**Kick-off: bench machine for stripping and twisting wire ends**

Panel builders and lamp makers strip stranded wire by hand, then twist the strands before crimping. They want a small bench machine that does both in one hand movement.

**Work**
- Stranded, plastic-insulated wire, 1 to 4 mm over the insulation. Strip length adjustable from 4 to 18 mm. No cut strands.
- 1,000 ends an hour from a practised operator, eight hours a day.
- The operator pulls on the wire with up to 40 N. The machine stands unfixed on the bench and must neither tip nor slide.
- Scrap is caught, and the operator can see how full the machine is.

**Size and supply**
- At most 260 mm long, 140 mm wide and 175 mm high, with everything that sticks out.
- At most 7.5 kg, so that one person can move it.
- 220 V, 50 Hz, earthed, through a detachable cord with an IEC 60320 C13 connector.
- Dry indoor workshop, 5 to 40 °C, with plastic dust and copper hairs.

**Safety**
- No finger may reach the cutting edge in use.
- Opening the machine takes a tool, and the power is off before any gap exceeds 4 mm.
- Closing it again, or the return of the mains, must not start it.

**Business**
- 1,000 machines a year.
- Parts and assembly together at most 220 euros. Keep tooling money for places where nothing else will do.

**Our shop and suppliers**
We weld, turn, mill, grind, laser-cut, fold, powder-coat and assemble. Suppliers near us do castings, mouldings, extrusions, pressed and sintered parts, springs, heat treatment, plating, die-cut film and printed circuit boards. Motors, switches and fasteners come from the catalogue.

Please come back with a layout, the reasons for it, and an honest list of what is still open.

---

**What the wire asks for**

A thousand ends an hour is 3.6 s each, with handling. There is no time to start, stop or open anything for each wire, so the cutter must run all day and accept the wire while running. It has to cut round the insulation, stay out of the copper, hold the slug while the wire is drawn out, and turn it so that the strands twist. A blade that circles the wire does all four.

The largest load is the 40 N pull, 95 mm above the bench. Turning the blade takes little: even 25 N of drag at the surface of a 4 mm wire is 25 × 2 = 50 N mm.

**Closing the blade without a control system**

A solenoid or air cylinder could press jaws shut through the turning head. It would need a thrust collar, a sensor and a control board, which the 220 euro limit won't carry. I use the rotation itself. A flyweight swings the blade carrier inward against a spring, until it lands on a screw that sets the depth.

With an estimated unbalance of 840 g mm, the force at 1,350 rpm is 0.00084 × 141² = 16.7 N. The spring, 3.05 N/mm and compressed about 3.6 mm when closed, takes back 11 N. About 6 N is left to feed the edge. A threaded plug changes the preload for thin or thick wire.

Two opposed blades would centre the wire, but both would need the same depth setting. I take one blade and back the wire with a close guide, whose nose ends 0.8 mm from the plane of the cut.

**Letting a thick wire past a closed edge**

The open edge stands 2.4 mm from the axis and clears a 4 mm wire. At speed it stands at 0.64 mm, and the wire would run into it. So the blade is a bell crank, hinged in the carrier. The wire's tip swings it back, up to 17° for 4 mm wire, out of a possible 20°. Its heel then meets a collar on the guide and levers the carrier off the depth screw. The flyweight now presses the edge into the insulation until the carrier lands again.

Pulling the wire seats the blade on a lip in the carrier. The 40 N at the edge becomes 40 × 8.1 / 4.3 = 75 N on that lip, which is 1.5 mm thick, 1.15 mm wide at its narrowest and spans 5.2 mm. Taken as simply supported, it sees about 115 MPa. Doubled for its sharp corners, that is 230, still below the 290 or so that normalised C45 steel bears in endless reversed bending. The blade is tungsten carbide, as it rubs on plastic and copper all day.

**Strip length moves with the wire**

A thicker wire swings the blade further, so the cut starts further back: 0.5 mm behind the blade's plane for 1 mm wire, 2.4 mm for 4 mm wire. The stop must cover 14 mm of range plus this 2 mm spread. I give it 18 mm, between the hub disc and a collar on its post.

**Motor in line, behind the plate**

A belt drive would put a 90 mm motor beside a spindle housing of some 40 mm. That is 130 mm of the 140 allowed, before cover and clearances, and it adds two bearings and two pulleys. In line, the motor's own bearings carry the head and the whole machine is 234 mm long. A catalogue four-pole induction motor gives 40 W at 1,350 rpm, or 0.28 N m, over five times the 50 N mm above. It bolts to the plate by its standard flange, and a key drives the head.

**Weight that works**

Steel base and front plate weigh about 3 kg together. In cast aluminium they would weigh 1 kg, the machine 4.5 kg, and 40 N would need a friction coefficient of 0.9 at the feet. At 6.5 kg it needs 0.63. Steel also needs no casting tool and gives the guard's magnets something to hold.

Both plates start as laser blanks. The base is faced flat; the front plate has its edges and motor recess milled in one holding. Cover and rear panel are laser-cut sheet.

**The head**

Two 62 mm aluminium discs stand 30 mm apart on two stainless posts and a hardened 6 mm pin. The carrier swings on this pin in a bronze sleeve. Discs, posts and sleeve are turned; carrier, flyweight, length stop and counterweight are milled. A steel counterweight slides in two slots to balance the head. The blade's outline is the same across its width, so it is pressed and sintered, then ground. The guide is hardened tool steel, and is changed with the wire in steps of 0.2 mm.

**A guard that can't be snatched off**

The head runs on after the power goes, and a brake would cost money. So a captive screw holds the guard. The screw backs the guard off as it turns; after 1.8 mm, under three turns, the interlock opens, and only after about ten turns is the guard free. A no-volt release switch then waits for the start button.

The guard is one clear polycarbonate moulding with the scrap tray in it, closed at the back by a glued wall. It is the one injection mould I ask for, because arch, tray, runners and screw ear come out in a single piece. It clears the head by about 3 mm at the tightest place.

**Bought parts**

Motor, capacitor, inlet with fuse, switches, feet, magnets, dowel pins, clips and all screws but the guard's are catalogue goods.

**Order of assembly**

Feet, capacitor and interlock go on the base, then the rear panel with inlet and switch, which are wired while the base is open from above. Motor and front plate come down as one unit. The head is built and balanced on the bench, pushed onto the shaft and locked with two set screws. Cover and guard close the machine.

**Check against the brief**

- Size: met, 234 × 126 × 155 mm of the 260 × 140 × 175 allowed, over stop button and cover screws, with the cord unplugged.
- Mass: met, 6.5 kg by calculation, against 7.5.
- Strip length 4 to 18 mm: met; 3 to 19 mm is available on every wire size.
- Wire 1 to 4 mm: it passes, with the guide for its size. One guide, for 2.4 mm, is in the machine; the others are extra parts. Cutting is to be tested, and is missed for now in hard 4 mm insulation: I estimate that 8 to 12 N is needed and about 8 N is there at 1,350 rpm, so the pull may have to finish the cut. The flyweight must get heavier until 12 N reaches the edge, with spring and counterweight worked out again.
- No cut strands, twist, and 1,000 ends an hour: to be tested.
- Tipping: met. The mass centre lies behind the front plate, so at least 64 N × 68 mm = 4,350 N mm holds against 40 × 95 = 3,800.
- Sliding: to be tested on real benches. If the feet don't reach 0.63 there, they need a rubber with more grip, or the base up to 1 kg more steel, which lowers the need to 0.54.
- Scrap: caught and visible. The tray holds some 180 cm³, about 2,400 slugs of 2.4 × 10 mm, but only half an hour's work at 4 × 18 mm.
- Edge out of reach: met; the guide's bore admits only the wire. The guard's 14 mm hole alone would let a fingertip touch the turning face 9 mm behind it. So a steel ring narrows the entry to 8 mm, 7 mm in front of that face; ISO 13857 asks for 5 mm behind a round opening of this size, but for 20 mm above it, so the drawing must allow the bore nothing over 8 mm. The ring's 12 mm funnel leads the wire in, but threading may still be slower.
- Tool to open: met; screws with a slot or cross recess hold guard, cover and rear panel.
- Power off before 4 mm: missed on the guard. The interlock opens at 1.8 mm beside the screw, but play in the ear lets the guard's other side stand about 4 mm further off, and more if the ear flexes. That side needs its own switch, in series, and the gap a test all round. Missed too on the cover and the rear panel, which have no interlock; the machine must be unplugged first. The cover must hook onto the front plate, and a catch at the rear that the plugged-in connector blocks must keep cover and panel shut to within 4 mm.
- No restart: met by the no-volt release.
- Supply and cord: met by a 220 V, 50 Hz motor and an earthed C14 inlet, which takes the C13 connector.
- Eight hours a day at up to 40 °C, with dust and copper hairs: to be tested.
- Cost: not costed; parts and assembly must be priced for 1,000 machines a year, against the 220 euros, before release. Direct drive, centrifugal closing and a single injection mould serve it. The blade's press tool and a steel-rule die for the switch's insulating film have to be paid for as well.

Other trade-offs: the stop button is at the rear, out of the operator's sight, and is no emergency stop. The operator needs one within sight and reach; its place must be worked out. There is no brake; if tests show the head still turning when the guard's gap first lets a fingertip in, it needs one. The motor has a thermal link that melts once, as a protector that resets by itself could restart the head while the guard is on. The price is a new motor after it has overheated. At the ends of the depth range I estimate up to 22 g mm of unbalance that the counterweight can't remove; at 1,350 rpm it pulls with 0.000022 × 141² = 0.4 N, which is negligible beside the machine's 64 N.

The model that follows doesn't have the heavier flyweight, the guard's second switch, the hook and catch for cover and panel, the stop within reach or, if tests ask for it, the brake. All of them hold up its release, and all but the flyweight protect people.

design.py (build123d, millimetres) builds the pieces and their assembly, and ends with product, the parts list, where each made piece names the folder of its shop programs. Its other words: bodies: what moves as one, the first standing still; joins: how the copies of a body hold; joints: a tree, each at 0 in the pose drawn; after: joints that move first; holds_by: the pair that keeps a setting, or hand, or load; stops: copies that meet at the end of a range; couples: gears, screws, belts and cables; followers: pushed along until they touch; springs: their two ends; order: each copy with the way it comes from, and how far; show: about six seconds of the product at work; comes_out: pulls right out; yearly: how many are made in a year; spec: the ratings, loads, sizes and flows of such a product; drives: what moves each axis; tools: tool points with their payload; harnesses: wires and cables with their ends, holds and runs, cut to length. Part 1 of 3:

FILE: design.py
"""Bench wire stripping and twisting machine with a single-blade centrifugal head."""
import math

from build123d import *


# x runs along the spindle from the front plate's outer face toward the operator.
AXIS_Z = 95
WIDTH = 120
HEIGHT = 155
EDGE = 0.5  # broken edges
LEAD_IN = 0.3  # on shaft ends and short seats
SHOULDER_R = 0.4  # at the root of a turned shoulder
SLIP = 0.03  # taken off a shaft that slips into a reamed seat

# Threads and screws, by nominal size
PITCH = {3: 0.5, 4: 0.7, 5: 0.8}
CLEAR = {3: 3.4, 4: 4.5, 5: 5.5}
COUNTERBORE = {3: (6, 3.3), 4: (8, 4.4), 5: (10, 5.4)}  # across, deep
CAP_HEAD = {3: (5.5, 2.5), 4: (7, 3), 5: (8.5, 4)}  # across, key
PAN_HEAD = {3: (5.6, 2.4, 5), 4: (8, 3.1, 6.4)}  # across, high, radius of the crown
SUNK_HEAD = {3: 6.72}
SET_KEY = {3: 1.5, 4: 2, 5: 2.5}
BUTTON_KEY = {4: 2.5}
NUT_FLATS, NUT_H, THIN_NUT_H = {3: 5.5, 4: 7}, {3: 2.4, 4: 3.2}, 2
WASHER_BORE = {3: 3.2, 4: 4.3}
WASHER_D, WASHER_T = 9, 0.8  # plain, M4
TOOTHED_T, WASHER_TEETH = {3: 0.4, 4: 0.5}, 8
CLINCH_D, CLINCH_H, CLINCH_HOLE, CLINCH_SHANK = 7.9, 2, 5.4, 0.9  # M4

# Feet
FOOT_D, FOOT_SOLE_D, FOOT_H = 24, 17, 12
FOOT_FROM_END, FOOT_FROM_SIDE = 11, 10
FOOT_RECESS, FOOT_SEAT = 10, 4

# Base
BASE_L, BASE_T = 220, 9
BASE_REAR = -141
BASE_FRONT = BASE_REAR + BASE_L
BASE_TOP = FOOT_H + BASE_T
BASE_CORNER = 1
FEET = [(x, s * (WIDTH / 2 - FOOT_FROM_SIDE)) for x in (BASE_REAR + FOOT_FROM_END, BASE_FRONT - FOOT_FROM_END) for s in (-1, 1)]

# Cover
COVER_L, COVER_T, COVER_BEND = 145, 1, 1.5
COVER_BEVEL = 20
COVER_GAP = 0.3  # above the base
COVER_H = HEIGHT - BASE_TOP
COVER_SCREW_H = (22, 104)  # above the base
SEAM = 0.6  # between the cover's roof and the end plates

# Front plate
PLATE_T = 10
PLATE_W = WIDTH - 2 * COVER_T
PLATE_H = COVER_H - COVER_T - SEAM
AXIS_H = AXIS_Z - BASE_TOP
PLATE_SCREW_Y = (-40, 0, 40)
PLATE_THREAD, COVER_THREAD = 10, 8.5  # depths
SHAFT_HOLE = 28  # the head's hub runs in it

# Rating plate
LABEL_L, LABEL_H, LABEL_T = 95, 63, 0.5
LABEL_X, LABEL_Z = -71.5, 81.5
LABEL_HOLE, LABEL_HOLE_INSET = 2, 3.5

# Rear panel, cover lugs and switch bracket share one sheet
SHEET_T, SHEET_BEND = 2, 2
PANEL_X = BASE_REAR - SHEET_T  # outer face
PANEL_TAB_W = 84
PANEL_SCREW_Y, PANEL_THREAD = 30, 8
LUG_Y, LUG_H = 48, 100
LUG_W, LUG_LAP, LUG_REACH = 20, 20, 20
LUG_SCREW_HOLE = 5.5  # in the panel; takes up the scatter of bending and welding
VENT_L, VENT_W, VENT_PITCH = 30, 3, 7
VENT_ROWS = ((8.5, 24, 4), (0, 66, 11), (0, 104, 11))  # y, height, count

# Motor: face and shaft of IEC 60072 size 63 B14 (FT75), tapped M5
MOTOR_CIRCLE, MOTOR_SINK_D = 75, 9
MOTOR_D, MOTOR_L, MOTOR_SHIELD = 90, 100, 18
MOTOR_SPIGOT_D, MOTOR_SPIGOT_H, MOTOR_RECESS = 60, 2.5, 3
MOTOR_BOSS_D, MOTOR_BOSS_H = 36, 4  # rear bearing housing
MOTOR_THREAD = 10
MOTOR_CORNER, MOTOR_WAIST = 6, 1
MOTOR_BOLT_R, MOTOR_BOLT_D, MOTOR_BOLT_H = 35, 7, 2.5  # heads of the tie bolts
MOTOR_LEAD_R, MOTOR_GROMMET_D, MOTOR_GROMMET_H = 30, 10, 2
SHAFT_D, SHAFT_L, SHAFT_INSIDE = 11, 23, 95
KEY_W, KEY_L, KEY_TOP, KEYWAY_TOP = 4, 16, 7, 7.3  # DIN 6885 A, 4 x 4; tops from the axis
MOTOR_HOLES = [(a * MOTOR_CIRCLE / 8**0.5, b * MOTOR_CIRCLE / 8**0.5) for a in (-1, 1) for b in (-1, 1)]

# Guard: sizes at its open rim, heights from the spindle
GUARD_L, GUARD_WALL, GUARD_DRAFT = 73, 2, 2
GUARD_R = 38.5
TRAY_W, TRAY_TOP, TRAY_BOTTOM = 102, -37, -71
TRAY_CORNER, TRAY_NECK, GUARD_NOSE = 6, 1, 3  # radii
TRAY_WALL_T = 3
GLUE = 0.05
ENTRY_HOLE = 14
RING_BORE, RING_MOUTH, RING_FLANGE_D, RING_FLANGE_T = 8, 12, 16, 0.6  # the bore keeps fingertips off the turning head
MAGNET_D, MAGNET_L = 10, 6
MAGNET_Y, MAGNET_H = 31.5, -50
MAGNETS = [(s * MAGNET_Y, MAGNET_H) for s in (-1, 1)]
MAGNET_POCKET_D, MAGNET_POCKET = 11, 2
PEG_Y, PEG_H = 44, -48
PEGS = [(s * PEG_Y, PEG_H) for s in (1, -1)]  # both locate the guard, and the first presses the interlock
PEG_D, PEG_TIP_D, PEG_L, PEG_SPIGOT_D = 7, 4, 12, 6
PEG_HOLE, PEG_MOUTH = 7.4, 0.8
RUNNER_Y, RUNNER_L, RUNNER_W, RUNNER_END_W, RUNNER_GAP = 25, 56, 2, 1, 0.2  # ribs from the tray down to the base
GUARD_PULL = 80

# The guard's captive shoulder screw and its ear, level with the spindle on the far side
EAR_Y, EAR_W, EAR_T, EAR_END, EAR_CORNER, EAR_ROOT = 47, 24, 2.5, 55, 8, 2
EAR_HOLE, EAR_FLOAT = 6.6, 0.2  # the ear has this play to the head and to the clip
LOCK_HEAD_D, LOCK_HEAD_H, LOCK_SLOT, LOCK_SHOULDER_D = 9.5, 3.5, 1.5, 6
LOCK_THREAD_L, LOCK_RELIEF_D, LOCK_RELIEF_L = 7.5, 3, 1.4
LOCK_POCKET_D, LOCK_POCKET = 11, 2.5  # in the front plate: it takes the clip, and the shoulder seats on its floor
LOCK_SHOULDER_L = LOCK_POCKET + EAR_T + EAR_FLOAT
E_CLIP_BORE, E_CLIP_D, E_CLIP_T, E_CLIP_MOUTH, E_GROOVE_W = 4, 9, 0.7, 3.3, 0.75  # DIN 6799, size 4
E_GROOVE_Z = LOCK_POCKET - EAR_FLOAT - E_CLIP_T  # from the shoulder's seat

# Head: in its own frame z is the spindle and +x points to the counterweight
HEAD_ANGLE = -48
HEAD_D = 62
HUB_DISC_X, HUB_DISC_T = 11, 10
HEAD_GAP = 30
FRONT_DISC_T = 13
GAP_X = HUB_DISC_X + HUB_DISC_T
FRONT_DISC_X = GAP_X + HEAD_GAP
HEAD_FACE_X = FRONT_DISC_X + FRONT_DISC_T
HUB_D, HUB_L, HUB_ROOT, HUB_VENT = 26, 17, 1, 9
HUB_FLOOR = SHAFT_L - PLATE_T - HUB_DISC_X  # where the shaft's end lies in the disc
HUB_SCREW_Z, HUB_SCREW_L, HUB_SCREW_ANGLES = -5, 6, (0, 90)  # the first bears on the key

# Posts and pivot between the discs
POST_R = 24
SLIDE_POST, STOP_POST, PIVOT = (0, POST_R), (-POST_R, 0), (0, -POST_R)
POST_ANGLES = (90, 180, 270)
POST_SEAT_D, POST_SEAT = 8, 3
POST_TIP_D, POST_TIP_L, TIP_SEAT = 6, 9, 10
POST_THREAD = 7
POST_FLAT, POST_NOTCH_W = 0.5, 5  # for the set screws
RIM_SCREW_Z, RIM_SCREW_L = 5.5, 4
STOP_POST_D, STOP_POST_L, STOP_POST_FLAT = 10, 29.5, 4
COLLAR_D = 13
PIN_D, PIN_OVER, PIN_L = 6, 0.01, 45  # ISO 8734, m6
PIN_X, PIN_SEAT_D, PIN_VENT = 14, 5.98, 4  # an undersize dowel reamer, as the disc is aluminium
SLEEVE_D, SLEEVE_SEAT_D, SLEEVE_PRESS = 10, 8, 0.04  # seat
SLEEVE_BORE = 6.08  # closes to 6.05 where it is pressed into the carrier
OIL_HOLE, OIL_MOUTH = 1.5, 2.5
END_FLOAT = 0.1

# Blade carrier
CARRIER_X, CARRIER_T = 44.5, 6
CARRIER_BACK, CARRIER_BOSS = 15, 6.5  # from the spindle to the flyweight's side; round the pivot
FORK_END, FORK_PLAIN, FORK_TAPPED = 14.5, 5.5, -6.5  # the fork for the blade: its end, and the outer faces of its cheeks
CARRIER_FINGER_W, CARRIER_FINGER_END = 5, 27
CARRIER_INSIDE_R, CARRIER_OUTSIDE_R = 2.5, 1.5
WINDOW_W = 6.5
SLEEVE_L, SLEEVE_SEAT_L = CARRIER_X - GAP_X - END_FLOAT, FRONT_DISC_X - CARRIER_X - END_FLOAT
SWING = 4.2  # degrees, as set for wire of 0.75 mm2

# Blade: it swings on a shoulder screw across the carrier's fork
BLADE_W, BLADE_T, BLADE_BEVEL = 5, 1.5, 25
BLADE_OPEN, BLADE_SCREW_R = 2.4, 10.5  # from the spindle to the edge and to the screw, at rest
BLADE_ARM = BLADE_SCREW_R - BLADE_OPEN
BLADE_SCREW_Z = CARRIER_T / 2
BLADE_X = CARRIER_X + BLADE_SCREW_Z  # the plane of the cut runs through the screw, so that a small swing leaves the depth as it is
BLADE_SEAT = BLADE_SCREW_Z + BLADE_T
BLADE_EYE_R, BLADE_BORE, BLADE_ROOT = 3.5, 4, 0.5
BLADE_BACK = BLADE_ARM - BLADE_EYE_R * math.sqrt(2)  # flat; beyond it a ramp of 45 degrees leads the slug over the eye
TAIL_L, TAIL_T = 12, 3  # from the screw to the centre of the tail's round end
HEEL_H, HEEL_IN, HEEL_R, HEEL_FOOT = 5.2, 1.8, 1, 2  # from the screw to the centre of the heel's round end, forward and inward; its foot lies outward
GUIDE_COLLAR_D = 11  # the heel bears on it; the same on every wire guide
BLADE_SHANK_L, BLADE_SHANK_D, BLADE_THREAD_L, BLADE_SCREW_SLOT = 8, BLADE_BORE - SLIP, 4.5, (0.6, 1.2)  # DIN 927
FORK_PLAY = 0.1  # a side
FORK_W, FORK_ROOT = BLADE_W + 2 * FORK_PLAY, BLADE_SCREW_R - BLADE_EYE_R - 2 * FORK_PLAY
TAIL_SLOT_W, TAIL_SLOT = 11, 3.5  # in the front disc, for heel and tail; its floor ends the swing
BLADE_SWING = round(math.degrees(
    math.asin((FRONT_DISC_X + TAIL_SLOT - BLADE_X - TAIL_T / 2) / math.hypot(TAIL_L, TAIL_T / 2)) - math.atan2(TAIL_T / 2, TAIL_L)
), 1)
BLADE_TRAIL = 1.5  # the swung edge starts its cut so far behind the plane of the cut

# Flyweight, depth screw and return spring
FLY_R, FLY_L, FLY_TIP = 28, 22, 14
FLY_NOTCH_W, FLY_NOTCH_R, FLY_BLEND = 16, 4.2, 4
FLY_SPOT_D, FLY_SPOT, FLY_SPOT_X, FLY_SPOT_ANGLE = 6, 1, 40.5, 217  # a shallow spot face on the near wing
FLY_SEAT_W, FLY_SEAT_T = 24, 9  # where it lies on the carrier
FLY_SCREW_SPAN, FLY_SCREW_SINK = 16, 7
FLY_SCREWS = [(FLY_SEAT_T / 2 - CARRIER_BACK, s * FLY_SCREW_SPAN / 2) for s in (-1, 1)]
FLY_PIN_D, FLY_PIN_L, FLY_PIN_SEAT_D = 8, 20, 7.98  # steel dowel pins that give the wings their mass
FLY_PINS = [(-16.5, s * 14) for s in (-1, 1)]
DEPTH_X, DEPTH_SCREW_L = 32, 14
DEPTH_TIP_D = 3.1
DEPTH_TIP_R = (CARRIER_BACK + (POST_R + DEPTH_TIP_D / 2) * math.sin(math.radians(SWING))) / math.cos(math.radians(SWING))
DEPTH_IN, DEPTH_OUT = 0.6, 14  # travel to the setting for the thickest wire, and until the screw is clear of the post
NUT_SLACK, NUT_OFF = 0.7, 3.5  # travel of the lock nut to free the screw, and to come off it
SPRING_X, SPRING_D, SPRING_WIRE, SPRING_COILS, SPRING_FREE = 40, 4, 0.6, 11, 16.3
SPRING_POCKET_D, SPRING_POCKET, SPRING_PLUG_L = 6, 6.5, 5
SPRING_POCKET_Y = 0.7  # the pocket drifts across the spring by twice this as the blade closes
PLUG_THREAD, PLUG_IN, PLUG_OUT = 7, 2.2, 6  # depth; travel to the thread's end, and until the plug is clear of the post
STOP_POST_THREADS = ((4, DEPTH_X, STOP_POST_FLAT + STOP_POST_D / 2), (5, SPRING_X, PLUG_THREAD))  # size, place, depth
SPRING_OUTER_R = POST_R + STOP_POST_FLAT - SPRING_PLUG_L
SPRING_FITTED = SPRING_OUTER_R - CARRIER_BACK + SPRING_POCKET

# Length stop
STRIP_MIN, STRIP, STRIP_MAX = 2, 10, 20
STOP_X = BLADE_X - BLADE_TRAIL - STRIP  # its face, as set
STOP_T = BLADE_X - BLADE_TRAIL - STRIP_MAX - GAP_X
STOP_FINGER_W, STOP_CORNER = 8, 3
STOP_BOSS_L, STOP_BOSS_H = 10, 12.5
STOP_BOSS_BACK, STOP_BOSS_OUT = 6, 8.5  # from the post toward the carrier's finger, and toward the set screw
STOP_SCREW_L, STOP_SCREW_Z = 5, STOP_BOSS_L / 2 - STOP_T
COLLAR_L = HEAD_GAP - STOP_BOSS_L - STRIP_MAX + STRIP_MIN
SLIDE_FLAT_L = HEAD_GAP - COLLAR_L - EDGE

# Counterweight and its slots
SLOT_R, SLOT_SPAN, SLOT_TRAVEL = 16, 20, 7
SLOT_DEPTH = 7
SLOT_L = SLOT_TRAVEL - (CLEAR[3] - 3)
WEIGHT_SCREWS = [(SLOT_R, s * SLOT_SPAN / 2) for s in (-1, 1)]
WEIGHT_INNER, WEIGHT_R, WEIGHT_W, WEIGHT_L = 13, 27.5, 36, 25  # balances the head with the blade closed
WEIGHT_NOTCH_W, WEIGHT_NOTCH = 15, 8.5  # the blade goes in and out through it
WEIGHT_THREAD, WEIGHT_CORNER = 7.5, 1

# Wire guide: it is changed with the wire, which may be 1 to 4 over its insulation, in steps of 0.2
WIRE_D, GUIDE_PLAY = 2.4, 0.1  # as fitted, for 0.75 mm2
GUIDE_D, GUIDE_MOUTH = 14, 11.5
GUIDE_L, GUIDE_CONE, GUIDE_ROOT = 10, 90, 0.5
GUIDE_BORE = WIRE_D + GUIDE_PLAY
GUIDE_CONE_L = (GUIDE_MOUTH - GUIDE_BORE) / 2 / math.tan(math.radians(GUIDE_CONE / 2))
GUIDE_NOSE_D, GUIDE_COLLAR_HOLE = 6, GUIDE_COLLAR_D + 2 * GUIDE_ROOT
GUIDE_TIP_D = GUIDE_BORE + 0.5  # the nose is coned like the bevel, and backs up the wire near the edge
DEEPEST_CUT_R = WIRE_D / 5  # the edge is set so near the spindle in the thickest insulation
BEVEL_ROOM = 0.3  # from bevel to nose at that setting, as the pull draws the carrier forward by its play
GUIDE_GAP = math.ceil(10 * (BEVEL_ROOM + (GUIDE_TIP_D / 2 - DEEPEST_CUT_R) * math.tan(math.radians(BLADE_BEVEL)))) / 10
GUIDE_TIP_L = (GUIDE_NOSE_D - GUIDE_TIP_D) / 2 * math.tan(math.radians(BLADE_BEVEL))
GUIDE_ALL = HEAD_FACE_X - BLADE_X - GUIDE_GAP
GUIDE_WAIST_D, GUIDE_WAIST_L = 13, 4.5  # for the set screw, whose mark stays off the fit
PUSH_ANGLE, PUSH_R, PUSH_W, PUSH_DEPTH = 60, 15, 5, 6  # a slot behind the front disc, through which a screwdriver levers the guide out
GUIDE_SCREW_L, GUIDE_THREAD_R = 8, 17
GUIDE_SCREW_Z = FRONT_DISC_T - GUIDE_L / 2

# IEC 60320 C14 inlet with fuse drawer
INLET_Y, INLET_H = -31, 24
INLET_FLANGE = (31, 36, 3)
INLET_CUT, INLET_CORNER, INLET_PLAY = (27.5, 32), 2, 0.4
INLET_WELL_W, INLET_WELL_TOP, INLET_WELL_BOTTOM, INLET_WELL_BEVEL, INLET_WELL_DEPTH = 24.6, 13.3, -3.3, 5, 16.5
INLET_BLADE, INLET_BLADE_L = (2, 4), {"L": 12, "N": 12, "E": 15}  # earth makes first and breaks last
FUSE_DRAWER, FUSE_DRAWER_Y, FUSE_NOTCH, FUSE_SEAM_DEPTH = (24, 8), -10.2, (7, 2), 1.5
INLET_SCREW_SPAN, INLET_EAR_R, INLET_DEPTH = 40, 5, 24
INLET_PINS = {"L": (-7, 3), "N": (7, 3), "E": (0, 7)}  # from outside, with earth on top, live is on the left
TAB_W, TAB_T, TAB_L, TAB_GRIP = 4.8, 0.8, 8, 5.5

# Two-pole no-volt release switch
SWITCH_Y, SWITCH_H = 36, 24
SWITCH_RIM = (44, 26, 2)
SWITCH_CUT = (38.5, 22)
SWITCH_DEPTH, SWITCH_PLAY = 30, 0.3
SWITCH_SNAP_W, SWITCH_SNAP_L, SWITCH_BARB = 10, 8, 0.75
SWITCH_TABS = {"L1": (-8, 5.5), "N1": (-8, -5.5), "L2": (8, 5.5), "N2": (8, -5.5)}
BUTTON, BUTTON_WELL, BUTTON_PITCH, BUTTON_TRAVEL = (14, 16), 14, 18, 3
PADDLE, PADDLE_CORNER, PADDLE_NECK = (20, 30, 5), 4, 5  # the stop button's head stands out above the flush start button

# V3 microswitch of the guard's interlock, its insulator and its bracket
MICRO_L, MICRO_H, MICRO_T = 27.8, 15.9, 10.3
MICRO_HOLES, MICRO_HOLE_D = ((-11.1, 5.15), (11.1, -5.15)), 3.1
PLUNGER_D, PLUNGER_L = 3.2, 6
MICRO_PLUNGER, MICRO_FREE, MICRO_PRESSED = 6.3, 10.75, 1.8
MICRO_COMMON, MICRO_OPEN = -9, -1.5  # places of the tabs
MICRO_TAB_T = 0.5
MICRO_X = -PEG_L - MICRO_FREE + MICRO_PRESSED
MICRO_H_ABOVE_BASE = AXIS_H + PEG_H + MICRO_PLUNGER
INSULATOR_T, INSULATOR_CORNER = 0.5, 2
INSULATOR_RIM, INSULATOR_SKIRT = 1.5, 10  # beyond the switch's plain sides, and beyond those with tabs
BRACKET_Y = PEG_Y + MICRO_T / 2 + INSULATOR_T
BRACKET_W, BRACKET_H, BRACKET_L, BRACKET_FOOT, BRACKET_RAIL = 19, 48, 48, 16, 12
BRACKET_HOLES = ((-20, -9.5), (-32, -9.5))
BRACKET_SLOT = 2  # with the guard on, the bracket is slid until the plunger is in by MICRO_PRESSED

# Run capacitor, earth terminals and cable clips
CAPACITOR = (37, 28, 17)
CAPACITOR_AT = (-28, -32)
CAPACITOR_EAR_R, CAPACITOR_EAR_T = 24.5, 2.5
CAPACITOR_EAR, CAPACITOR_EAR_END = (16, 12, 3), 29.5
CAPACITOR_TABS = {"A1": (9, 4.5), "A2": (9, 12.5), "B1": (-9, 4.5), "B2": (-9, 12.5)}
CAPACITOR_SCREW = (CAPACITOR_AT[0], CAPACITOR_AT[1] + CAPACITOR_EAR_R)
EARTH_AT = (-70, -51)
EARTH_RING_T = 0.8
BOND_X, BOND_Y, BOND_H = -105, 52, 56  # the rear panel's earth lead: its screw in the base, and the height of that in the panel
CLIP_BORE, CLIP_W, CLIP_T, CLIP_REACH, CLIP_END = 5, 10, 1.2, 10.5, 15.5
CLIPS = {"mains": (-80, 0, 180), "motor": (-123, -8, 90)}  # x, y, the way to the screw

DOWN = (Align.CENTER, Align.CENTER, Align.MAX)
UP = (Align.CENTER, Align.CENTER, Align.MIN)


def facing(origin, z_dir, x_dir=None):
    """A place whose z points along z_dir."""
    return Plane(origin, x_dir=x_dir, z_dir=z_dir).location


def radial(angle, r, z):
    """A place at radius r whose z points away from the spindle."""
    return Rot(0, 0, angle) * Pos(r, 0, z) * Rot(0, 90, 0)


def circle_at(builder, d, z):
    """The round edge of that diameter and height on a turned piece."""
    return builder.edges().filter_by(GeomType.CIRCLE).sort_by(lambda e: abs(e.radius - d / 2) + abs(e.arc_center.Z - z))[0]


def tapped(d, depth):
    """The room of a blind tapped hole under z = 0: thread, core drill and its point."""
    core, floor = (d - PITCH[d]) / 2, depth + 3 * PITCH[d]
    point = core / math.tan(math.radians(59))
    with BuildPart(mode=Mode.PRIVATE) as hole:
        with BuildSketch(Plane.XZ):
            Polygon((0, 0), (0, -floor - point), (core, -floor), (core, -depth), (d / 2, -depth), (d / 2, 0), align=None)
        revolve(axis=Axis.Z)
    return hole.part


def seat(d, depth, mouth=LEAD_IN):
    """The room of a reamed or bored seat under z = 0, with its lead-in."""
    with BuildPart(mode=Mode.PRIVATE) as hole:
        with BuildSketch(Plane.XZ):
            Polygon((0, 0), (0, -depth), (d / 2, -depth), (d / 2, -mouth), (d / 2 + mouth, 0), align=None)
        revolve(axis=Axis.Z)
    return hole.part


def gable(width, height, bevel, bottom=0):
    """Corners of the housing's section."""
    half = width / 2
    return [(-half, bottom), (half, bottom), (half, height - bevel), (half - bevel, height), (bevel - half, height), (-half, height - bevel)]


def clip_place(name):
    x, y, angle = CLIPS[name]
    return Pos(x, y, BASE_TOP) * Rot(0, 0, angle)


CLIP_SCREWS = [tuple((clip_place(name) * Pos(CLIP_REACH, 0)).position)[:2] for name in CLIPS]
BRACKET_SCREWS = [(MICRO_X + x, BRACKET_Y + y) for x, y in BRACKET_HOLES]
ELECTRICS_SCREWS = [CAPACITOR_SCREW, EARTH_AT, (BOND_X, BOND_Y), *CLIP_SCREWS, *BRACKET_SCREWS]  # M4 in the base


# ---------------------------------------------------------------- frame and housing


def make_base():
    """Origin on the top face, under the front plate's outer face."""
    with BuildPart() as base:
        with BuildSketch():
            with Locations((BASE_REAR + BASE_L / 2, 0)):
                RectangleRounded(BASE_L, WIDTH, BASE_CORNER)
        extrude(amount=-BASE_T)
        chamfer(base.edges().group_by(Axis.Z)[-1], EDGE)
        with Locations(*FEET, *ELECTRICS_SCREWS):
            Hole(4 / 2)
        with Locations(*[facing((-PLATE_T / 2, y, -BASE_T), (0, 0, -1)) for y in PLATE_SCREW_Y]):
            CounterBoreHole(CLEAR[5] / 2, COUNTERBORE[5][0] / 2, COUNTERBORE[5][1])
        with Locations(facing((*EARTH_AT, -BASE_T), (0, 0, -1))):  # for the earth stud's head
            Hole(COUNTERBORE[4][0] / 2, COUNTERBORE[4][1])
        thread = tapped(4, PANEL_THREAD)
        with Locations(*[facing((BASE_REAR, s * PANEL_SCREW_Y, -BASE_T / 2), (-1, 0, 0)) for s in (-1, 1)]):
            add(thread, mode=Mode.SUBTRACT)
    return base.part


def make_front_plate():
    """Origin in the middle of the outer face's lower edge; y is up."""
    recess, pocket = seat(MOTOR_SPIGOT_D, MOTOR_RECESS, EDGE), seat(MAGNET_POCKET_D, MAGNET_POCKET, EDGE)
    lock_pocket = seat(LOCK_POCKET_D, LOCK_POCKET, EDGE)
    with BuildPart() as plate:
        with BuildSketch():
            Polygon(*gable(PLATE_W, PLATE_H, COVER_BEVEL), align=None)
        extrude(amount=-PLATE_T)
        with Locations((0, AXIS_H)):
            Hole(SHAFT_HOLE / 2)
            with Locations(*MOTOR_HOLES):
                CounterBoreHole(CLEAR[5] / 2, MOTOR_SINK_D / 2, COUNTERBORE[5][1])
            with Locations(*MAGNETS):
                add(pocket, mode=Mode.SUBTRACT)
            with Locations(*PEGS):
                CounterSinkHole(PEG_HOLE / 2, PEG_HOLE / 2 + PEG_MOUTH, counter_sink_angle=90)
            with Locations((EAR_Y, 0)):
                add(lock_pocket, mode=Mode.SUBTRACT)
            with Locations((EAR_Y, 0, -LOCK_POCKET)):  # the mouth leads the captive screw in
                CounterSinkHole(4 / 2, 4 / 2 + LEAD_IN, PLATE_T - LOCK_POCKET, counter_sink_angle=90)
        with Locations(facing((0, AXIS_H, -PLATE_T), (0, 0, -1))):  # H7 for the motor's spigot
            add(recess, mode=Mode.SUBTRACT)
        foot_thread, side_thread = tapped(5, PLATE_THREAD), tapped(4, COVER_THREAD)
        with Locations(*[facing((y, 0, -PLATE_T / 2), (0, -1, 0)) for y in PLATE_SCREW_Y]):
            add(foot_thread, mode=Mode.SUBTRACT)
        with Locations(*[facing((s * PLATE_W / 2, h, -PLATE_T / 2), (s, 0, 0)) for s in (-1, 1) for h in COVER_SCREW_H]):
            add(side_thread, mode=Mode.SUBTRACT)
    return plate.part


def make_cover():
    """Origin as the front plate's; four bends of 45 degrees."""
    inner_bevel = COVER_BEVEL - COVER_T * (2 - math.sqrt(2))
    with BuildPart() as cover:
        with BuildSketch() as outside:
            Polygon(*gable(WIDTH, COVER_H, COVER_BEVEL, COVER_GAP), align=None)
            fillet(outside.vertices().sort_by(Axis.Y)[2:], COVER_BEND + COVER_T)
        extrude(amount=-COVER_L)
        with BuildSketch() as inside:
            Polygon(*gable(PLATE_W, COVER_H - COVER_T, inner_bevel), align=None)
            fillet(inside.vertices().sort_by(Axis.Y)[2:], COVER_BEND)
        extrude(amount=-COVER_L, mode=Mode.SUBTRACT)
        with BuildSketch(Plane.YZ):
            with Locations(*[(h, -PLATE_T / 2) for h in COVER_SCREW_H]):
                Circle(CLEAR[4] / 2)
        extrude(amount=WIDTH, both=True, mode=Mode.SUBTRACT)
    return cover.part


def angle_section(along_x, along_y):
    """A bent angle with its outer corner at the origin."""
    with BuildSketch(mode=Mode.PRIVATE) as section:
        Polygon((0, 0), (along_x, 0), (along_x, SHEET_T), (SHEET_T, SHEET_T), (SHEET_T, along_y), (0, along_y), align=None)
        fillet(section.vertices().sort_by_distance((SHEET_T, SHEET_T, 0))[0], SHEET_BEND)
        fillet(section.vertices().sort_by_distance((0, 0, 0))[0], SHEET_BEND + SHEET_T)
    return section.sketch


def make_cover_lug():
    """The leg along x is spot welded to the cover; the other takes a clinch nut."""
    with BuildPart() as lug:
        extrude(angle_section(LUG_LAP, LUG_REACH), amount=LUG_W / 2, both=True)
        with Locations(facing((0, PLATE_W / 2 - LUG_Y, 0), (-1, 0, 0))):
            Hole(CLINCH_HOLE / 2)
    return lug.part


TAB_HOLES = [(s * PANEL_SCREW_Y, -BASE_T / 2) for s in (-1, 1)]
LUG_HOLES = [(s * LUG_Y, LUG_H) for s in (-1, 1)]
INLET_HOLES = [(INLET_Y + s * INLET_SCREW_SPAN / 2, INLET_H) for s in (-1, 1)]


def make_rear_panel():
    """Origin on the outer face, level with the base's top; y is up."""
    with BuildPart() as panel:
        with BuildSketch() as blank:
            Polygon(*gable(PLATE_W - 2 * SEAM, PLATE_H, COVER_BEVEL, COVER_GAP), align=None)
            Rectangle(PANEL_TAB_W, 2 * BASE_T)
            fillet(blank.vertices(), SHEET_T)
            for places, d in (([*TAB_HOLES, (BOND_Y, BOND_H)], CLEAR[4]), (LUG_HOLES, LUG_SCREW_HOLE), (INLET_HOLES, CLEAR[3])):
                with Locations(*places):
                    Circle(d / 2, mode=Mode.SUBTRACT)
            for y, height, count in VENT_ROWS:
                with Locations((y, height)), GridLocations(VENT_PITCH, 0, count, 1):
                    SlotOverall(VENT_L, VENT_W, rotation=90, mode=Mode.SUBTRACT)
            with Locations((INLET_Y, INLET_H)):
                RectangleRounded(*INLET_CUT, INLET_CORNER, mode=Mode.SUBTRACT)
            with Locations((SWITCH_Y, SWITCH_H)):
                Rectangle(*SWITCH_CUT, rotation=90, mode=Mode.SUBTRACT)
        extrude(amount=SHEET_T)
    return panel.part


def make_rating_plate():
    with BuildPart() as plate:
        with BuildSketch():
            Rectangle(LABEL_L, LABEL_H)
            with GridLocations(LABEL_L - 2 * LABEL_HOLE_INSET, LABEL_H - 2 * LABEL_HOLE_INSET, 2, 2):
                Circle(LABEL_HOLE / 2, mode=Mode.SUBTRACT)
        extrude(amount=LABEL_T)
    return plate.part


def make_switch_bracket():
    """Origin on the base, under the middle of the face that takes the microswitch."""
    with BuildPart() as bracket:
        front = Plane((BRACKET_W / 2, SHEET_T, 0), x_dir=(0, -1, 0), z_dir=(-1, 0, 0))
        extrude(front * angle_section(BRACKET_FOOT + SHEET_T, BRACKET_H), amount=BRACKET_L)
        tail = BRACKET_W / 2 - BRACKET_L
        with BuildSketch(Plane.XZ):
            Polygon((tail, BRACKET_RAIL), (-BRACKET_W / 2, 2 * BRACKET_RAIL), (-BRACKET_W / 2, BRACKET_H), (tail, BRACKET_H), align=None)
        extrude(amount=-SHEET_T, mode=Mode.SUBTRACT)
        with BuildSketch(Plane.XZ):
            with Locations(*[(across, MICRO_H_ABOVE_BASE - along) for along, across in MICRO_HOLES]):
                Circle(CLEAR[3] / 2)
        extrude(amount=-SHEET_T, mode=Mode.SUBTRACT)
        with BuildSketch():
            with Locations(*BRACKET_HOLES):
                SlotCenterToCenter(BRACKET_SLOT, CLEAR[4])
        extrude(amount=SHEET_T, mode=Mode.SUBTRACT)
    return bracket.part


def make_switch_insulator():
    """Lies between the microswitch's live tabs and the earthed bracket; origin as the switch's."""
    more = INSULATOR_RIM + INSULATOR_SKIRT
    with BuildPart() as insulator:
        with BuildSketch():
            with Locations((-MICRO_L / 2 - INSULATOR_RIM, MICRO_H / 2 + INSULATOR_RIM)):
                RectangleRounded(MICRO_L + more, MICRO_H + more, INSULATOR_CORNER, align=(Align.MIN, Align.MAX))
            with Locations(*MICRO_HOLES):
                Circle(MICRO_HOLE_D / 2, mode=Mode.SUBTRACT)
        extrude(amount=-INSULATOR_T)
    return insulator.part


# ---------------------------------------------------------------- guard


def guard_section(inset=0):
    """Arch and tray at the guard's rim, about the spindle."""
    r, top, bottom = GUARD_R - inset, TRAY_TOP - inset, TRAY_BOTTOM + inset
    with BuildSketch(mode=Mode.PRIVATE) as section:
        with BuildLine():
            half = TRAY_W / 2 - inset
            Polyline((-r, 0), (-r, top), (-half, top), (-half, bottom), (half, bottom), (half, top), (r, top), (r, 0))
            CenterArc((0, 0), r, 0, 180)
        make_face()
        fillet(section.vertices().filter_by(lambda v: abs(v.X) < r + 1 and v.Y < -1), TRAY_NECK + inset)
        fillet(section.vertices().filter_by(lambda v: abs(v.X) > half - 1), TRAY_CORNER - inset)
    return section.sketch


def guard_body(inset=0):
    """The guard's outer form, or with an inset the room in it."""
    with BuildPart(mode=Mode.PRIVATE) as body:
        extrude(guard_section(inset), amount=GUARD_L - inset, taper=GUARD_DRAFT)
        fillet(body.edges().group_by(Axis.Z)[-1], GUARD_NOSE - inset)
    return body.part


def guard_outside():
    """The outer form with its runners, which slide on the base and prop the nose, and with the ear for its screw."""
    body = guard_body()
    with BuildPart(mode=Mode.PRIVATE) as outside:
        add(body)
        with BuildSketch(Plane.XZ.offset(AXIS_H - RUNNER_GAP)):
            with GridLocations(2 * RUNNER_Y, 0, 2, 1):
                Polygon((-RUNNER_W / 2, 0), (RUNNER_W / 2, 0), (RUNNER_END_W / 2, RUNNER_L), (-RUNNER_END_W / 2, RUNNER_L), align=None)
        extrude(amount=-AXIS_H - TRAY_TOP)
        with BuildSketch():
            RectangleRounded(EAR_END, EAR_W, EAR_CORNER, align=(Align.MIN, Align.CENTER))
        extrude(amount=EAR_T, taper=GUARD_DRAFT)
        ear = outside.faces().sort_by_distance((EAR_Y, 0, EAR_T))[0]
        fillet(ear.edges().filter_by(lambda e: e.center().X < GUARD_R), EAR_ROOT)
        with Locations((EAR_Y, 0)):
            Hole(EAR_HOLE / 2)
    return outside.part


def make_guard():
    """Origin on the spindle in the plane of the rim; drawn from its mould along z."""
    with BuildPart() as guard:
        add(guard_outside())
        add(guard_body(GUARD_WALL), mode=Mode.SUBTRACT)
        Hole(ENTRY_HOLE / 2)
    return guard.part


def make_tray_wall():
    """Closes the back of the tray, so that the slugs stay in it when the guard comes off."""
    inset = GUARD_WALL + GLUE + TRAY_WALL_T * math.tan(math.radians(GUARD_DRAFT))
    with BuildPart() as wall:
        with BuildSketch():
            with Locations((0, (TRAY_TOP + TRAY_BOTTOM) / 2)):
                RectangleRounded(TRAY_W - 2 * inset, TRAY_TOP - TRAY_BOTTOM - 2 * inset, TRAY_CORNER - inset)
        extrude(amount=TRAY_WALL_T)
        with Locations(*MAGNETS):
            Hole(MAGNET_D / 2 + GLUE)
        with Locations(*PEGS):
            Hole(PEG_SPIGOT_D / 2)
    return wall.part


def make_interlock_peg():
    """Tapered, so that it finds its hole and lets the guard tilt on its way off."""
    with BuildPart() as peg:
        Cone(PEG_TIP_D / 2, PEG_D / 2, PEG_L, align=DOWN)
        fillet(peg.edges().sort_by(Axis.Z)[0], EDGE)
        Cylinder(PEG_SPIGOT_D / 2 - GLUE, TRAY_WALL_T, align=UP)
    return peg.part


def make_entry_ring():
    """Keeps fingertips out, leads the wire in and saves the guard's hole from wear; origin under the flange."""
    with BuildPart() as ring:
        Cylinder(RING_FLANGE_D / 2, RING_FLANGE_T, align=UP)
        Cylinder(ENTRY_HOLE / 2 - GLUE, GUARD_WALL, align=DOWN)
        with Locations((0, 0, RING_FLANGE_T)):
            CounterSinkHole(RING_BORE / 2, RING_MOUTH / 2, counter_sink_angle=90)
        fillet(ring.edges().group_by(Axis.Z)[-1], EDGE)
    return ring.part


def make_guard_screw():
    """Origin on the shoulder, which seats on the front plate and leaves the ear unclamped. Head and clip carry the guard in and out with the screw."""
    with BuildPart() as screw:
        Cylinder(4 / 2, LOCK_THREAD_L, align=DOWN)
        Cylinder(LOCK_SHOULDER_D / 2, LOCK_SHOULDER_L, align=UP)
        with Locations((0, 0, LOCK_SHOULDER_L)):
            Cylinder(LOCK_HEAD_D / 2, LOCK_HEAD_H, align=UP)
        chamfer([circle_at(screw, 4, -LOCK_THREAD_L), circle_at(screw, LOCK_HEAD_D, LOCK_SHOULDER_L + LOCK_HEAD_H)], EDGE)
        with BuildSketch(Plane.XZ):
            with Locations((LOCK_RELIEF_D / 2, -LOCK_RELIEF_L)):
                Rectangle(LOCK_HEAD_D, LOCK_RELIEF_L, align=Align.MIN)
            with Locations((E_CLIP_BORE / 2, E_GROOVE_Z)):
                Rectangle(LOCK_HEAD_D, E_GROOVE_W, align=Align.MIN)
        revolve(axis=Axis.Z, mode=Mode.SUBTRACT)
        with Locations((0, 0, LOCK_SHOULDER_L + LOCK_HEAD_H)):
            Box(LOCK_HEAD_D + 1, LOCK_SLOT, LOCK_SLOT, align=DOWN, mode=Mode.SUBTRACT)
    return screw.part


# ---------------------------------------------------------------- head


def make_hub_disc():
    """Origin on the disc's rear face."""
    bore, pin_seat, post_seat = seat(SHAFT_D, HUB_L + HUB_FLOOR, EDGE), seat(PIN_SEAT_D, GAP_X - PIN_X), seat(POST_SEAT_D, POST_SEAT)
    with BuildPart() as disc:
        Cylinder(HEAD_D / 2, HUB_DISC_T, align=UP)
        chamfer(disc.edges().filter_by(GeomType.CIRCLE), EDGE)
        Cylinder(HUB_D / 2, HUB_L, align=DOWN)
        chamfer(circle_at(disc, HUB_D, -HUB_L), EDGE)
        fillet(circle_at(disc, HUB_D, 0), HUB_ROOT)
        Hole(HUB_VENT / 2)
        with Locations(facing((0, 0, -HUB_L), (0, 0, -1))):  # 11 H7; the shaft's end meets the floor
            add(bore, mode=Mode.SUBTRACT)
        Box(KEYWAY_TOP, KEY_W, 2 * HUB_L, align=(Align.MIN, Align.CENTER, Align.CENTER), mode=Mode.SUBTRACT)
        with Locations(*[radial(angle, 0, HUB_SCREW_Z) for angle in HUB_SCREW_ANGLES]):
            Cylinder(5 / 2, HUB_D, align=UP, mode=Mode.SUBTRACT)
        with Locations((*PIVOT, HUB_DISC_T)):  # the pin is pressed down to the step
            add(pin_seat, mode=Mode.SUBTRACT)
            Hole(PIN_VENT / 2)
        with Locations((*SLIDE_POST, HUB_DISC_T), (*STOP_POST, HUB_DISC_T)):  # 8 H7
            add(post_seat, mode=Mode.SUBTRACT)
        with Locations(*[facing((*post, 0), (0, 0, -1)) for post in (SLIDE_POST, STOP_POST)]):
            CounterBoreHole(CLEAR[4] / 2, COUNTERBORE[4][0] / 2, COUNTERBORE[4][1])
    return disc.part


def make_front_disc():
    """Origin on the rear face."""
    post_seat, pin_seat = seat(POST_TIP_D, TIP_SEAT, EDGE), seat(PIN_D + SLIP, TIP_SEAT)
    with BuildPart() as disc:
        Cylinder(HEAD_D / 2, FRONT_DISC_T, align=UP)
        chamfer(disc.edges().sort_by(Axis.Z)[0], EDGE)
        with Locations((0, 0, FRONT_DISC_T)):  # 14 H7 for the wire guide
            CounterBoreHole(GUIDE_COLLAR_HOLE / 2, GUIDE_D / 2, GUIDE_L)
        chamfer(disc.edges().group_by(Axis.Z)[-1], EDGE)
        for width, depth in ((COUNTERBORE[3][0], SLOT_DEPTH), (CLEAR[3], FRONT_DISC_T)):
            with BuildSketch(Plane.XY.offset(FRONT_DISC_T)):
                with Locations(*WEIGHT_SCREWS):
                    SlotCenterToCenter(SLOT_L, width)
            extrude(amount=-depth, mode=Mode.SUBTRACT)
        Box(HEAD_D, TAIL_SLOT_W, TAIL_SLOT, align=(Align.MIN, Align.CENTER, Align.MIN), mode=Mode.SUBTRACT)  # for the blade's heel and tail
        with BuildSketch():  # bares the guide's shoulder
            with PolarLocations(PUSH_R / 2, 1, PUSH_ANGLE):
                SlotOverall(PUSH_R, PUSH_W)
        extrude(amount=PUSH_DEPTH, mode=Mode.SUBTRACT)
        with Locations(*[facing((*post, 0), (0, 0, -1)) for post in (SLIDE_POST, STOP_POST)]):  # 6 H7
            add(post_seat, mode=Mode.SUBTRACT)
        with Locations(facing((*PIVOT, 0), (0, 0, -1))):  # E7, so that it comes off the dowel pin
            add(pin_seat, mode=Mode.SUBTRACT)
        with Locations(*[radial(angle, POST_R, RIM_SCREW_Z) for angle in POST_ANGLES], radial(0, 0, GUIDE_SCREW_Z)):
            Cylinder(4 / 2, HEAD_D, align=UP, mode=Mode.SUBTRACT)
        with Locations(radial(0, GUIDE_THREAD_R, GUIDE_SCREW_Z)):  # relieved above the thread
            Cylinder(CLEAR[4] / 2, HEAD_D, align=UP, mode=Mode.SUBTRACT)
    return disc.part


def turned_post(d, length):
    """A foot tapped M4, a body of these sizes behind the front disc, and a notched tip. z = 0 is the hub disc's front face."""
    thread = tapped(4, POST_THREAD)
    with BuildPart(mode=Mode.PRIVATE) as post:
        with Locations((0, 0, HEAD_GAP)):
            Cylinder((POST_SEAT_D - SLIP) / 2, POST_SEAT + HEAD_GAP, align=DOWN)
            Cylinder(d / 2, length, align=DOWN)
            Cylinder((POST_TIP_D - SLIP) / 2, POST_TIP_L, align=UP)
        chamfer([circle_at(post, POST_SEAT_D, -POST_SEAT), circle_at(post, POST_TIP_D, HEAD_GAP + POST_TIP_L)], LEAD_IN)
        fillet([circle_at(post, POST_SEAT_D, HEAD_GAP - length), circle_at(post, POST_TIP_D, HEAD_GAP)], SHOULDER_R)
        with Locations(radial(0, POST_TIP_D / 2 - POST_FLAT, HEAD_GAP + RIM_SCREW_Z)):
            Box(POST_NOTCH_W, POST_TIP_D, POST_TIP_D, align=UP, mode=Mode.SUBTRACT)
        with Locations(facing((0, 0, -POST_SEAT), (0, 0, -1))):
            add(thread, mode=Mode.SUBTRACT)
    return post.part


def make_stop_post():
    """Carries the depth screw and the spring's plug; +x points away from the spindle."""
    with BuildPart() as post:
        add(turned_post(STOP_POST_D, STOP_POST_L))
        with Locations(radial(0, STOP_POST_FLAT, HEAD_GAP / 2)):  # seat of the lock nut
            Box(HEAD_GAP, STOP_POST_D, STOP_POST_D, align=UP, mode=Mode.SUBTRACT)
        for d, x, depth in STOP_POST_THREADS:
            with Locations(radial(0, STOP_POST_FLAT, x - GAP_X)):
                CounterBoreHole((d - PITCH[d]) / 2, d / 2, depth)
    return post.part


def make_slide_post():
    """Guides the length stop; the open carrier rests on its collar. +x points away from the spindle."""
    with BuildPart() as post:
        add(turned_post(COLLAR_D, COLLAR_L))
        with Locations((0, POST_FLAT - POST_SEAT_D / 2, 0)):  # flat for the stop's set screw
            Box(POST_SEAT_D, POST_SEAT_D, SLIDE_FLAT_L, align=(Align.CENTER, Align.MAX, Align.MIN), mode=Mode.SUBTRACT)
    return post.part


def make_blade_carrier():
    """Origin on the spindle in the rear face, with the blade open."""
    finger = -COLLAR_D / 2
    with BuildPart() as carrier:
        with BuildSketch() as outline:
            with BuildLine():
                Polyline(
                    (CARRIER_BOSS, -POST_R), (CARRIER_BOSS, FORK_TAPPED), (FORK_END, FORK_TAPPED), (FORK_END, FORK_PLAIN), (CARRIER_BOSS, FORK_PLAIN),
                    (finger, FLY_SEAT_W / 2), (finger, CARRIER_FINGER_END), (finger - CARRIER_FINGER_W, CARRIER_FINGER_END),
                    (-CARRIER_BACK, FLY_SEAT_W / 2), (-CARRIER_BACK, -FLY_SEAT_W / 2), (-CARRIER_BOSS, CARRIER_BOSS - POST_R), (-CARRIER_BOSS, -POST_R),
                )
                CenterArc(PIVOT, CARRIER_BOSS, 180, 180)
            make_face()
            corners = outline.vertices().filter_by(lambda v: v.Y > 1 - POST_R)
            hollow = [(CARRIER_BOSS, FORK_TAPPED), (CARRIER_BOSS, FORK_PLAIN), (finger, FLY_SEAT_W / 2), (-CARRIER_BOSS, CARRIER_BOSS - POST_R)]
            for corner in [(round(v.X, 3), round(v.Y, 3)) for v in corners]:
                fillet(outline.vertices().sort_by_distance((*corner, 0))[0], CARRIER_INSIDE_R if corner in hollow else CARRIER_OUTSIDE_R)
            with Locations((FORK_ROOT, 0)):
                Rectangle(FORK_END, FORK_W, align=(Align.MIN, Align.CENTER), mode=Mode.SUBTRACT)
        extrude(amount=CARRIER_T)
        Box(HEAD_D, FORK_W, BLADE_SCREW_Z, align=UP, mode=Mode.SUBTRACT)  # runs through, to let short slugs out
        Box(HEAD_D, FORK_W, BLADE_SEAT, align=(Align.MIN, Align.CENTER, Align.MIN), mode=Mode.SUBTRACT)  # the blade's seat
        with BuildSketch():  # window for the guide's nose
            with Locations((BLADE_OPEN / 2, 0)):
                SlotCenterToCenter(BLADE_OPEN, WINDOW_W)
        extrude(amount=CARRIER_T, mode=Mode.SUBTRACT)
        bore = seat(SLEEVE_SEAT_D, CARRIER_T, EDGE)
        with Locations(facing((*PIVOT, 0), (0, 0, -1))):  # 8 H7
            add(bore, mode=Mode.SUBTRACT)
        with Locations(*FLY_SCREWS):
            Hole(3 / 2)
        with Locations(facing((BLADE_SCREW_R, FORK_PLAIN, BLADE_SCREW_Z), (0, 1, 0))):  # 4 H7 in one cheek, M3 in the other
            CounterBoreHole(3 / 2, BLADE_BORE / 2, FORK_PLAIN)
    return carrier.part

def make_pivot_sleeve():
    """Runs on the pin from disc to disc; origin at the shoulder."""
    with BuildPart() as sleeve:
        Cylinder(SLEEVE_D / 2, SLEEVE_L, align=DOWN)
        Cylinder((SLEEVE_SEAT_D + SLEEVE_PRESS) / 2, SLEEVE_SEAT_L, align=UP)
        chamfer([circle_at(sleeve, SLEEVE_D, -SLEEVE_L), circle_at(sleeve, SLEEVE_SEAT_D, SLEEVE_SEAT_L)], LEAD_IN)
        fillet(circle_at(sleeve, SLEEVE_SEAT_D, 0), SHOULDER_R)
        Hole(SLEEVE_BORE / 2)
        with Locations(radial(0, SLEEVE_D / 2, -SLEEVE_L / 2)):  # oil hole; it points sideways, so that the oil isn't flung out
            CounterSinkHole(OIL_HOLE / 2, OIL_MOUTH / 2, SLEEVE_D / 2, counter_sink_angle=90)
    return sleeve.part


def make_blade():
    """A bell crank; origin in the middle of the edge. The entering wire swings it back, and its heel levers the carrier off the depth screw.
    The flyweight then bears on the edge, and feeds it in until the carrier lands again. The pull seats the blade, whose flat back holds the slug."""
    ramp = (BLADE_ARM - BLADE_BACK) / 2
    with BuildPart() as blade:
        with BuildSketch(Plane.XZ) as side:
            Polygon(
                (0, 0), (BLADE_BACK, 0), (BLADE_ARM - ramp, -ramp), (BLADE_ARM, BLADE_T), (BLADE_T / math.tan(math.radians(BLADE_BEVEL)), BLADE_T), align=None,
            )
            with Locations((BLADE_ARM, 0)):
                Circle(BLADE_EYE_R)
                SlotCenterPoint(((HEEL_FOOT - HEEL_IN) / 2, HEEL_H / 2), (-HEEL_IN, HEEL_H), 2 * HEEL_R)
                with Locations((TAIL_L / 2, TAIL_T / 2)):  # at speed the tail keeps the idle blade on its seat
                    SlotCenterToCenter(TAIL_L, TAIL_T)
            on_eye = side.vertices().filter_by(lambda v: abs(math.hypot(v.X - BLADE_ARM, v.Y) - BLADE_EYE_R) < 0.01)
            fillet(on_eye.filter_by(lambda v: v.Y > -1), BLADE_ROOT)
            with Locations((BLADE_ARM, 0)):
                Circle(BLADE_BORE / 2, mode=Mode.SUBTRACT)
        extrude(amount=BLADE_W / 2, both=True)
    return blade.part


def make_flyweight():
    """A half moon, notched round the stop post; origin on the spindle, in the face that lies on the carrier."""
    inner, heel = CARRIER_BACK - FLY_SEAT_T, FLY_SEAT_W / 2
    with BuildPart() as weight:
        with BuildSketch() as outline:
            Circle(FLY_R)
            Polygon((-inner, -heel), (-inner, heel), (-FLY_TIP, FLY_R), (-HEAD_D, FLY_R), (-HEAD_D, -FLY_R), (-FLY_TIP, -FLY_R), align=None, mode=Mode.INTERSECT)
            with Locations((-CARRIER_BACK, 0)):
                RectangleRounded(FLY_R, FLY_NOTCH_W, FLY_NOTCH_R, align=(Align.MAX, Align.CENTER), mode=Mode.SUBTRACT)
            fillet(outline.vertices().filter_by(lambda v: abs(v.Y) > FLY_NOTCH_W), CARRIER_OUTSIDE_R)
            fillet(outline.vertices().group_by(Axis.X)[0], FLY_BLEND)
        extrude(amount=-FLY_L)
        with Locations(radial(FLY_SPOT_ANGLE, FLY_R, FLY_SPOT_X - CARRIER_X)):
            Hole(FLY_SPOT_D / 2, FLY_SPOT)
        with Locations(*[facing((*at, -FLY_L), (0, 0, -1)) for at in FLY_SCREWS]):
            CounterBoreHole(CLEAR[3] / 2, COUNTERBORE[3][0] / 2, FLY_SCREW_SINK)
        with Locations(Pos(0, SPRING_POCKET_Y) * radial(180, CARRIER_BACK, SPRING_X - CARRIER_X)):
            Hole(SPRING_POCKET_D / 2, SPRING_POCKET)
        pin_seat = seat(FLY_PIN_SEAT_D, FLY_L)
        with Locations(*[facing((*at, -FLY_L), (0, 0, -1)) for at in FLY_PINS]):
            add(pin_seat, mode=Mode.SUBTRACT)
    return weight.part


def make_counterweight():
    """Origin on the spindle, in the face that lies on the front disc."""
    with BuildPart() as weight:
        with BuildSketch() as outline:
            Circle(WEIGHT_R)
            with Locations((WEIGHT_INNER, 0)):
                Rectangle(WEIGHT_R, WEIGHT_W, align=(Align.MIN, Align.CENTER), mode=Mode.INTERSECT)
            fillet(outline.vertices().filter_by(lambda v: abs(v.Y) > WEIGHT_NOTCH_W / 2), WEIGHT_CORNER)
        extrude(amount=-WEIGHT_L)
        Box(HEAD_D, WEIGHT_NOTCH_W, WEIGHT_NOTCH, align=DOWN, mode=Mode.SUBTRACT)
        thread = tapped(3, WEIGHT_THREAD)
        with Locations(*WEIGHT_SCREWS):
            add(thread, mode=Mode.SUBTRACT)
    return weight.part


def make_length_stop():
    """Origin where the wire's tip meets it. The boss is long, so that it doesn't cock on the post."""
    with BuildPart() as stop:
        with BuildSketch(Plane.XY.offset(-STOP_T)) as outline:
            with Locations((-STOP_BOSS_BACK, POST_R)):
                Rectangle(STOP_BOSS_BACK + STOP_BOSS_OUT, STOP_BOSS_H, align=(Align.MIN, Align.CENTER))
            Rectangle(STOP_FINGER_W, POST_R, align=(Align.CENTER, Align.MIN))
            fillet(outline.vertices().group_by(Axis.Y)[-1], STOP_CORNER)
            fillet(outline.vertices().group_by(Axis.Y)[1], EDGE)
            Circle(STOP_FINGER_W / 2)
        extrude(amount=STOP_BOSS_L)
        Box(HEAD_D, 2 * POST_R - STOP_BOSS_H, STOP_BOSS_L, align=UP, mode=Mode.SUBTRACT)
        bore = seat(POST_SEAT_D, STOP_BOSS_L, EDGE)
        with Locations((*SLIDE_POST, STOP_BOSS_L - STOP_T)):  # 8 H7
            add(bore, mode=Mode.SUBTRACT)
        with Locations(facing((*SLIDE_POST, STOP_SCREW_Z), (1, 0, 0))):
            Cylinder(3 / 2, STOP_BOSS_OUT, align=UP, mode=Mode.SUBTRACT)
    return stop.part


def make_wire_guide():
    """One for each size of wire; origin in the mouth. Its collar ends flush with the front disc's rear face."""
    with BuildPart() as guide:
        with BuildSketch(Plane.XZ) as section:
            r = (GUIDE_D - SLIP) / 2
            Polygon(
                (GUIDE_MOUTH / 2, 0), (GUIDE_BORE / 2, -GUIDE_CONE_L), (GUIDE_BORE / 2, -GUIDE_ALL), (GUIDE_TIP_D / 2, -GUIDE_ALL),
                (GUIDE_NOSE_D / 2, GUIDE_TIP_L - GUIDE_ALL), (GUIDE_NOSE_D / 2, -FRONT_DISC_T), (GUIDE_COLLAR_D / 2, -FRONT_DISC_T),
                (GUIDE_COLLAR_D / 2, -GUIDE_L), (r, -GUIDE_L), (r, 0), align=None,
            )
            chamfer(section.vertices().group_by(Axis.X)[-1], LEAD_IN)
            with Locations((GUIDE_WAIST_D / 2, -GUIDE_L / 2)):
                Rectangle(GUIDE_D, GUIDE_WAIST_L, align=(Align.MIN, Align.CENTER), mode=Mode.SUBTRACT)
        revolve(axis=Axis.Z)
        fillet([circle_at(guide, GUIDE_NOSE_D, -FRONT_DISC_T), circle_at(guide, GUIDE_COLLAR_D, -GUIDE_L)], GUIDE_ROOT)
    return guide.part


def make_return_spring():
    with BuildPart() as spring:
        Cylinder(SPRING_D / 2, SPRING_FITTED, align=UP)
        Hole(SPRING_D / 2 - SPRING_WIRE)
    return spring.part
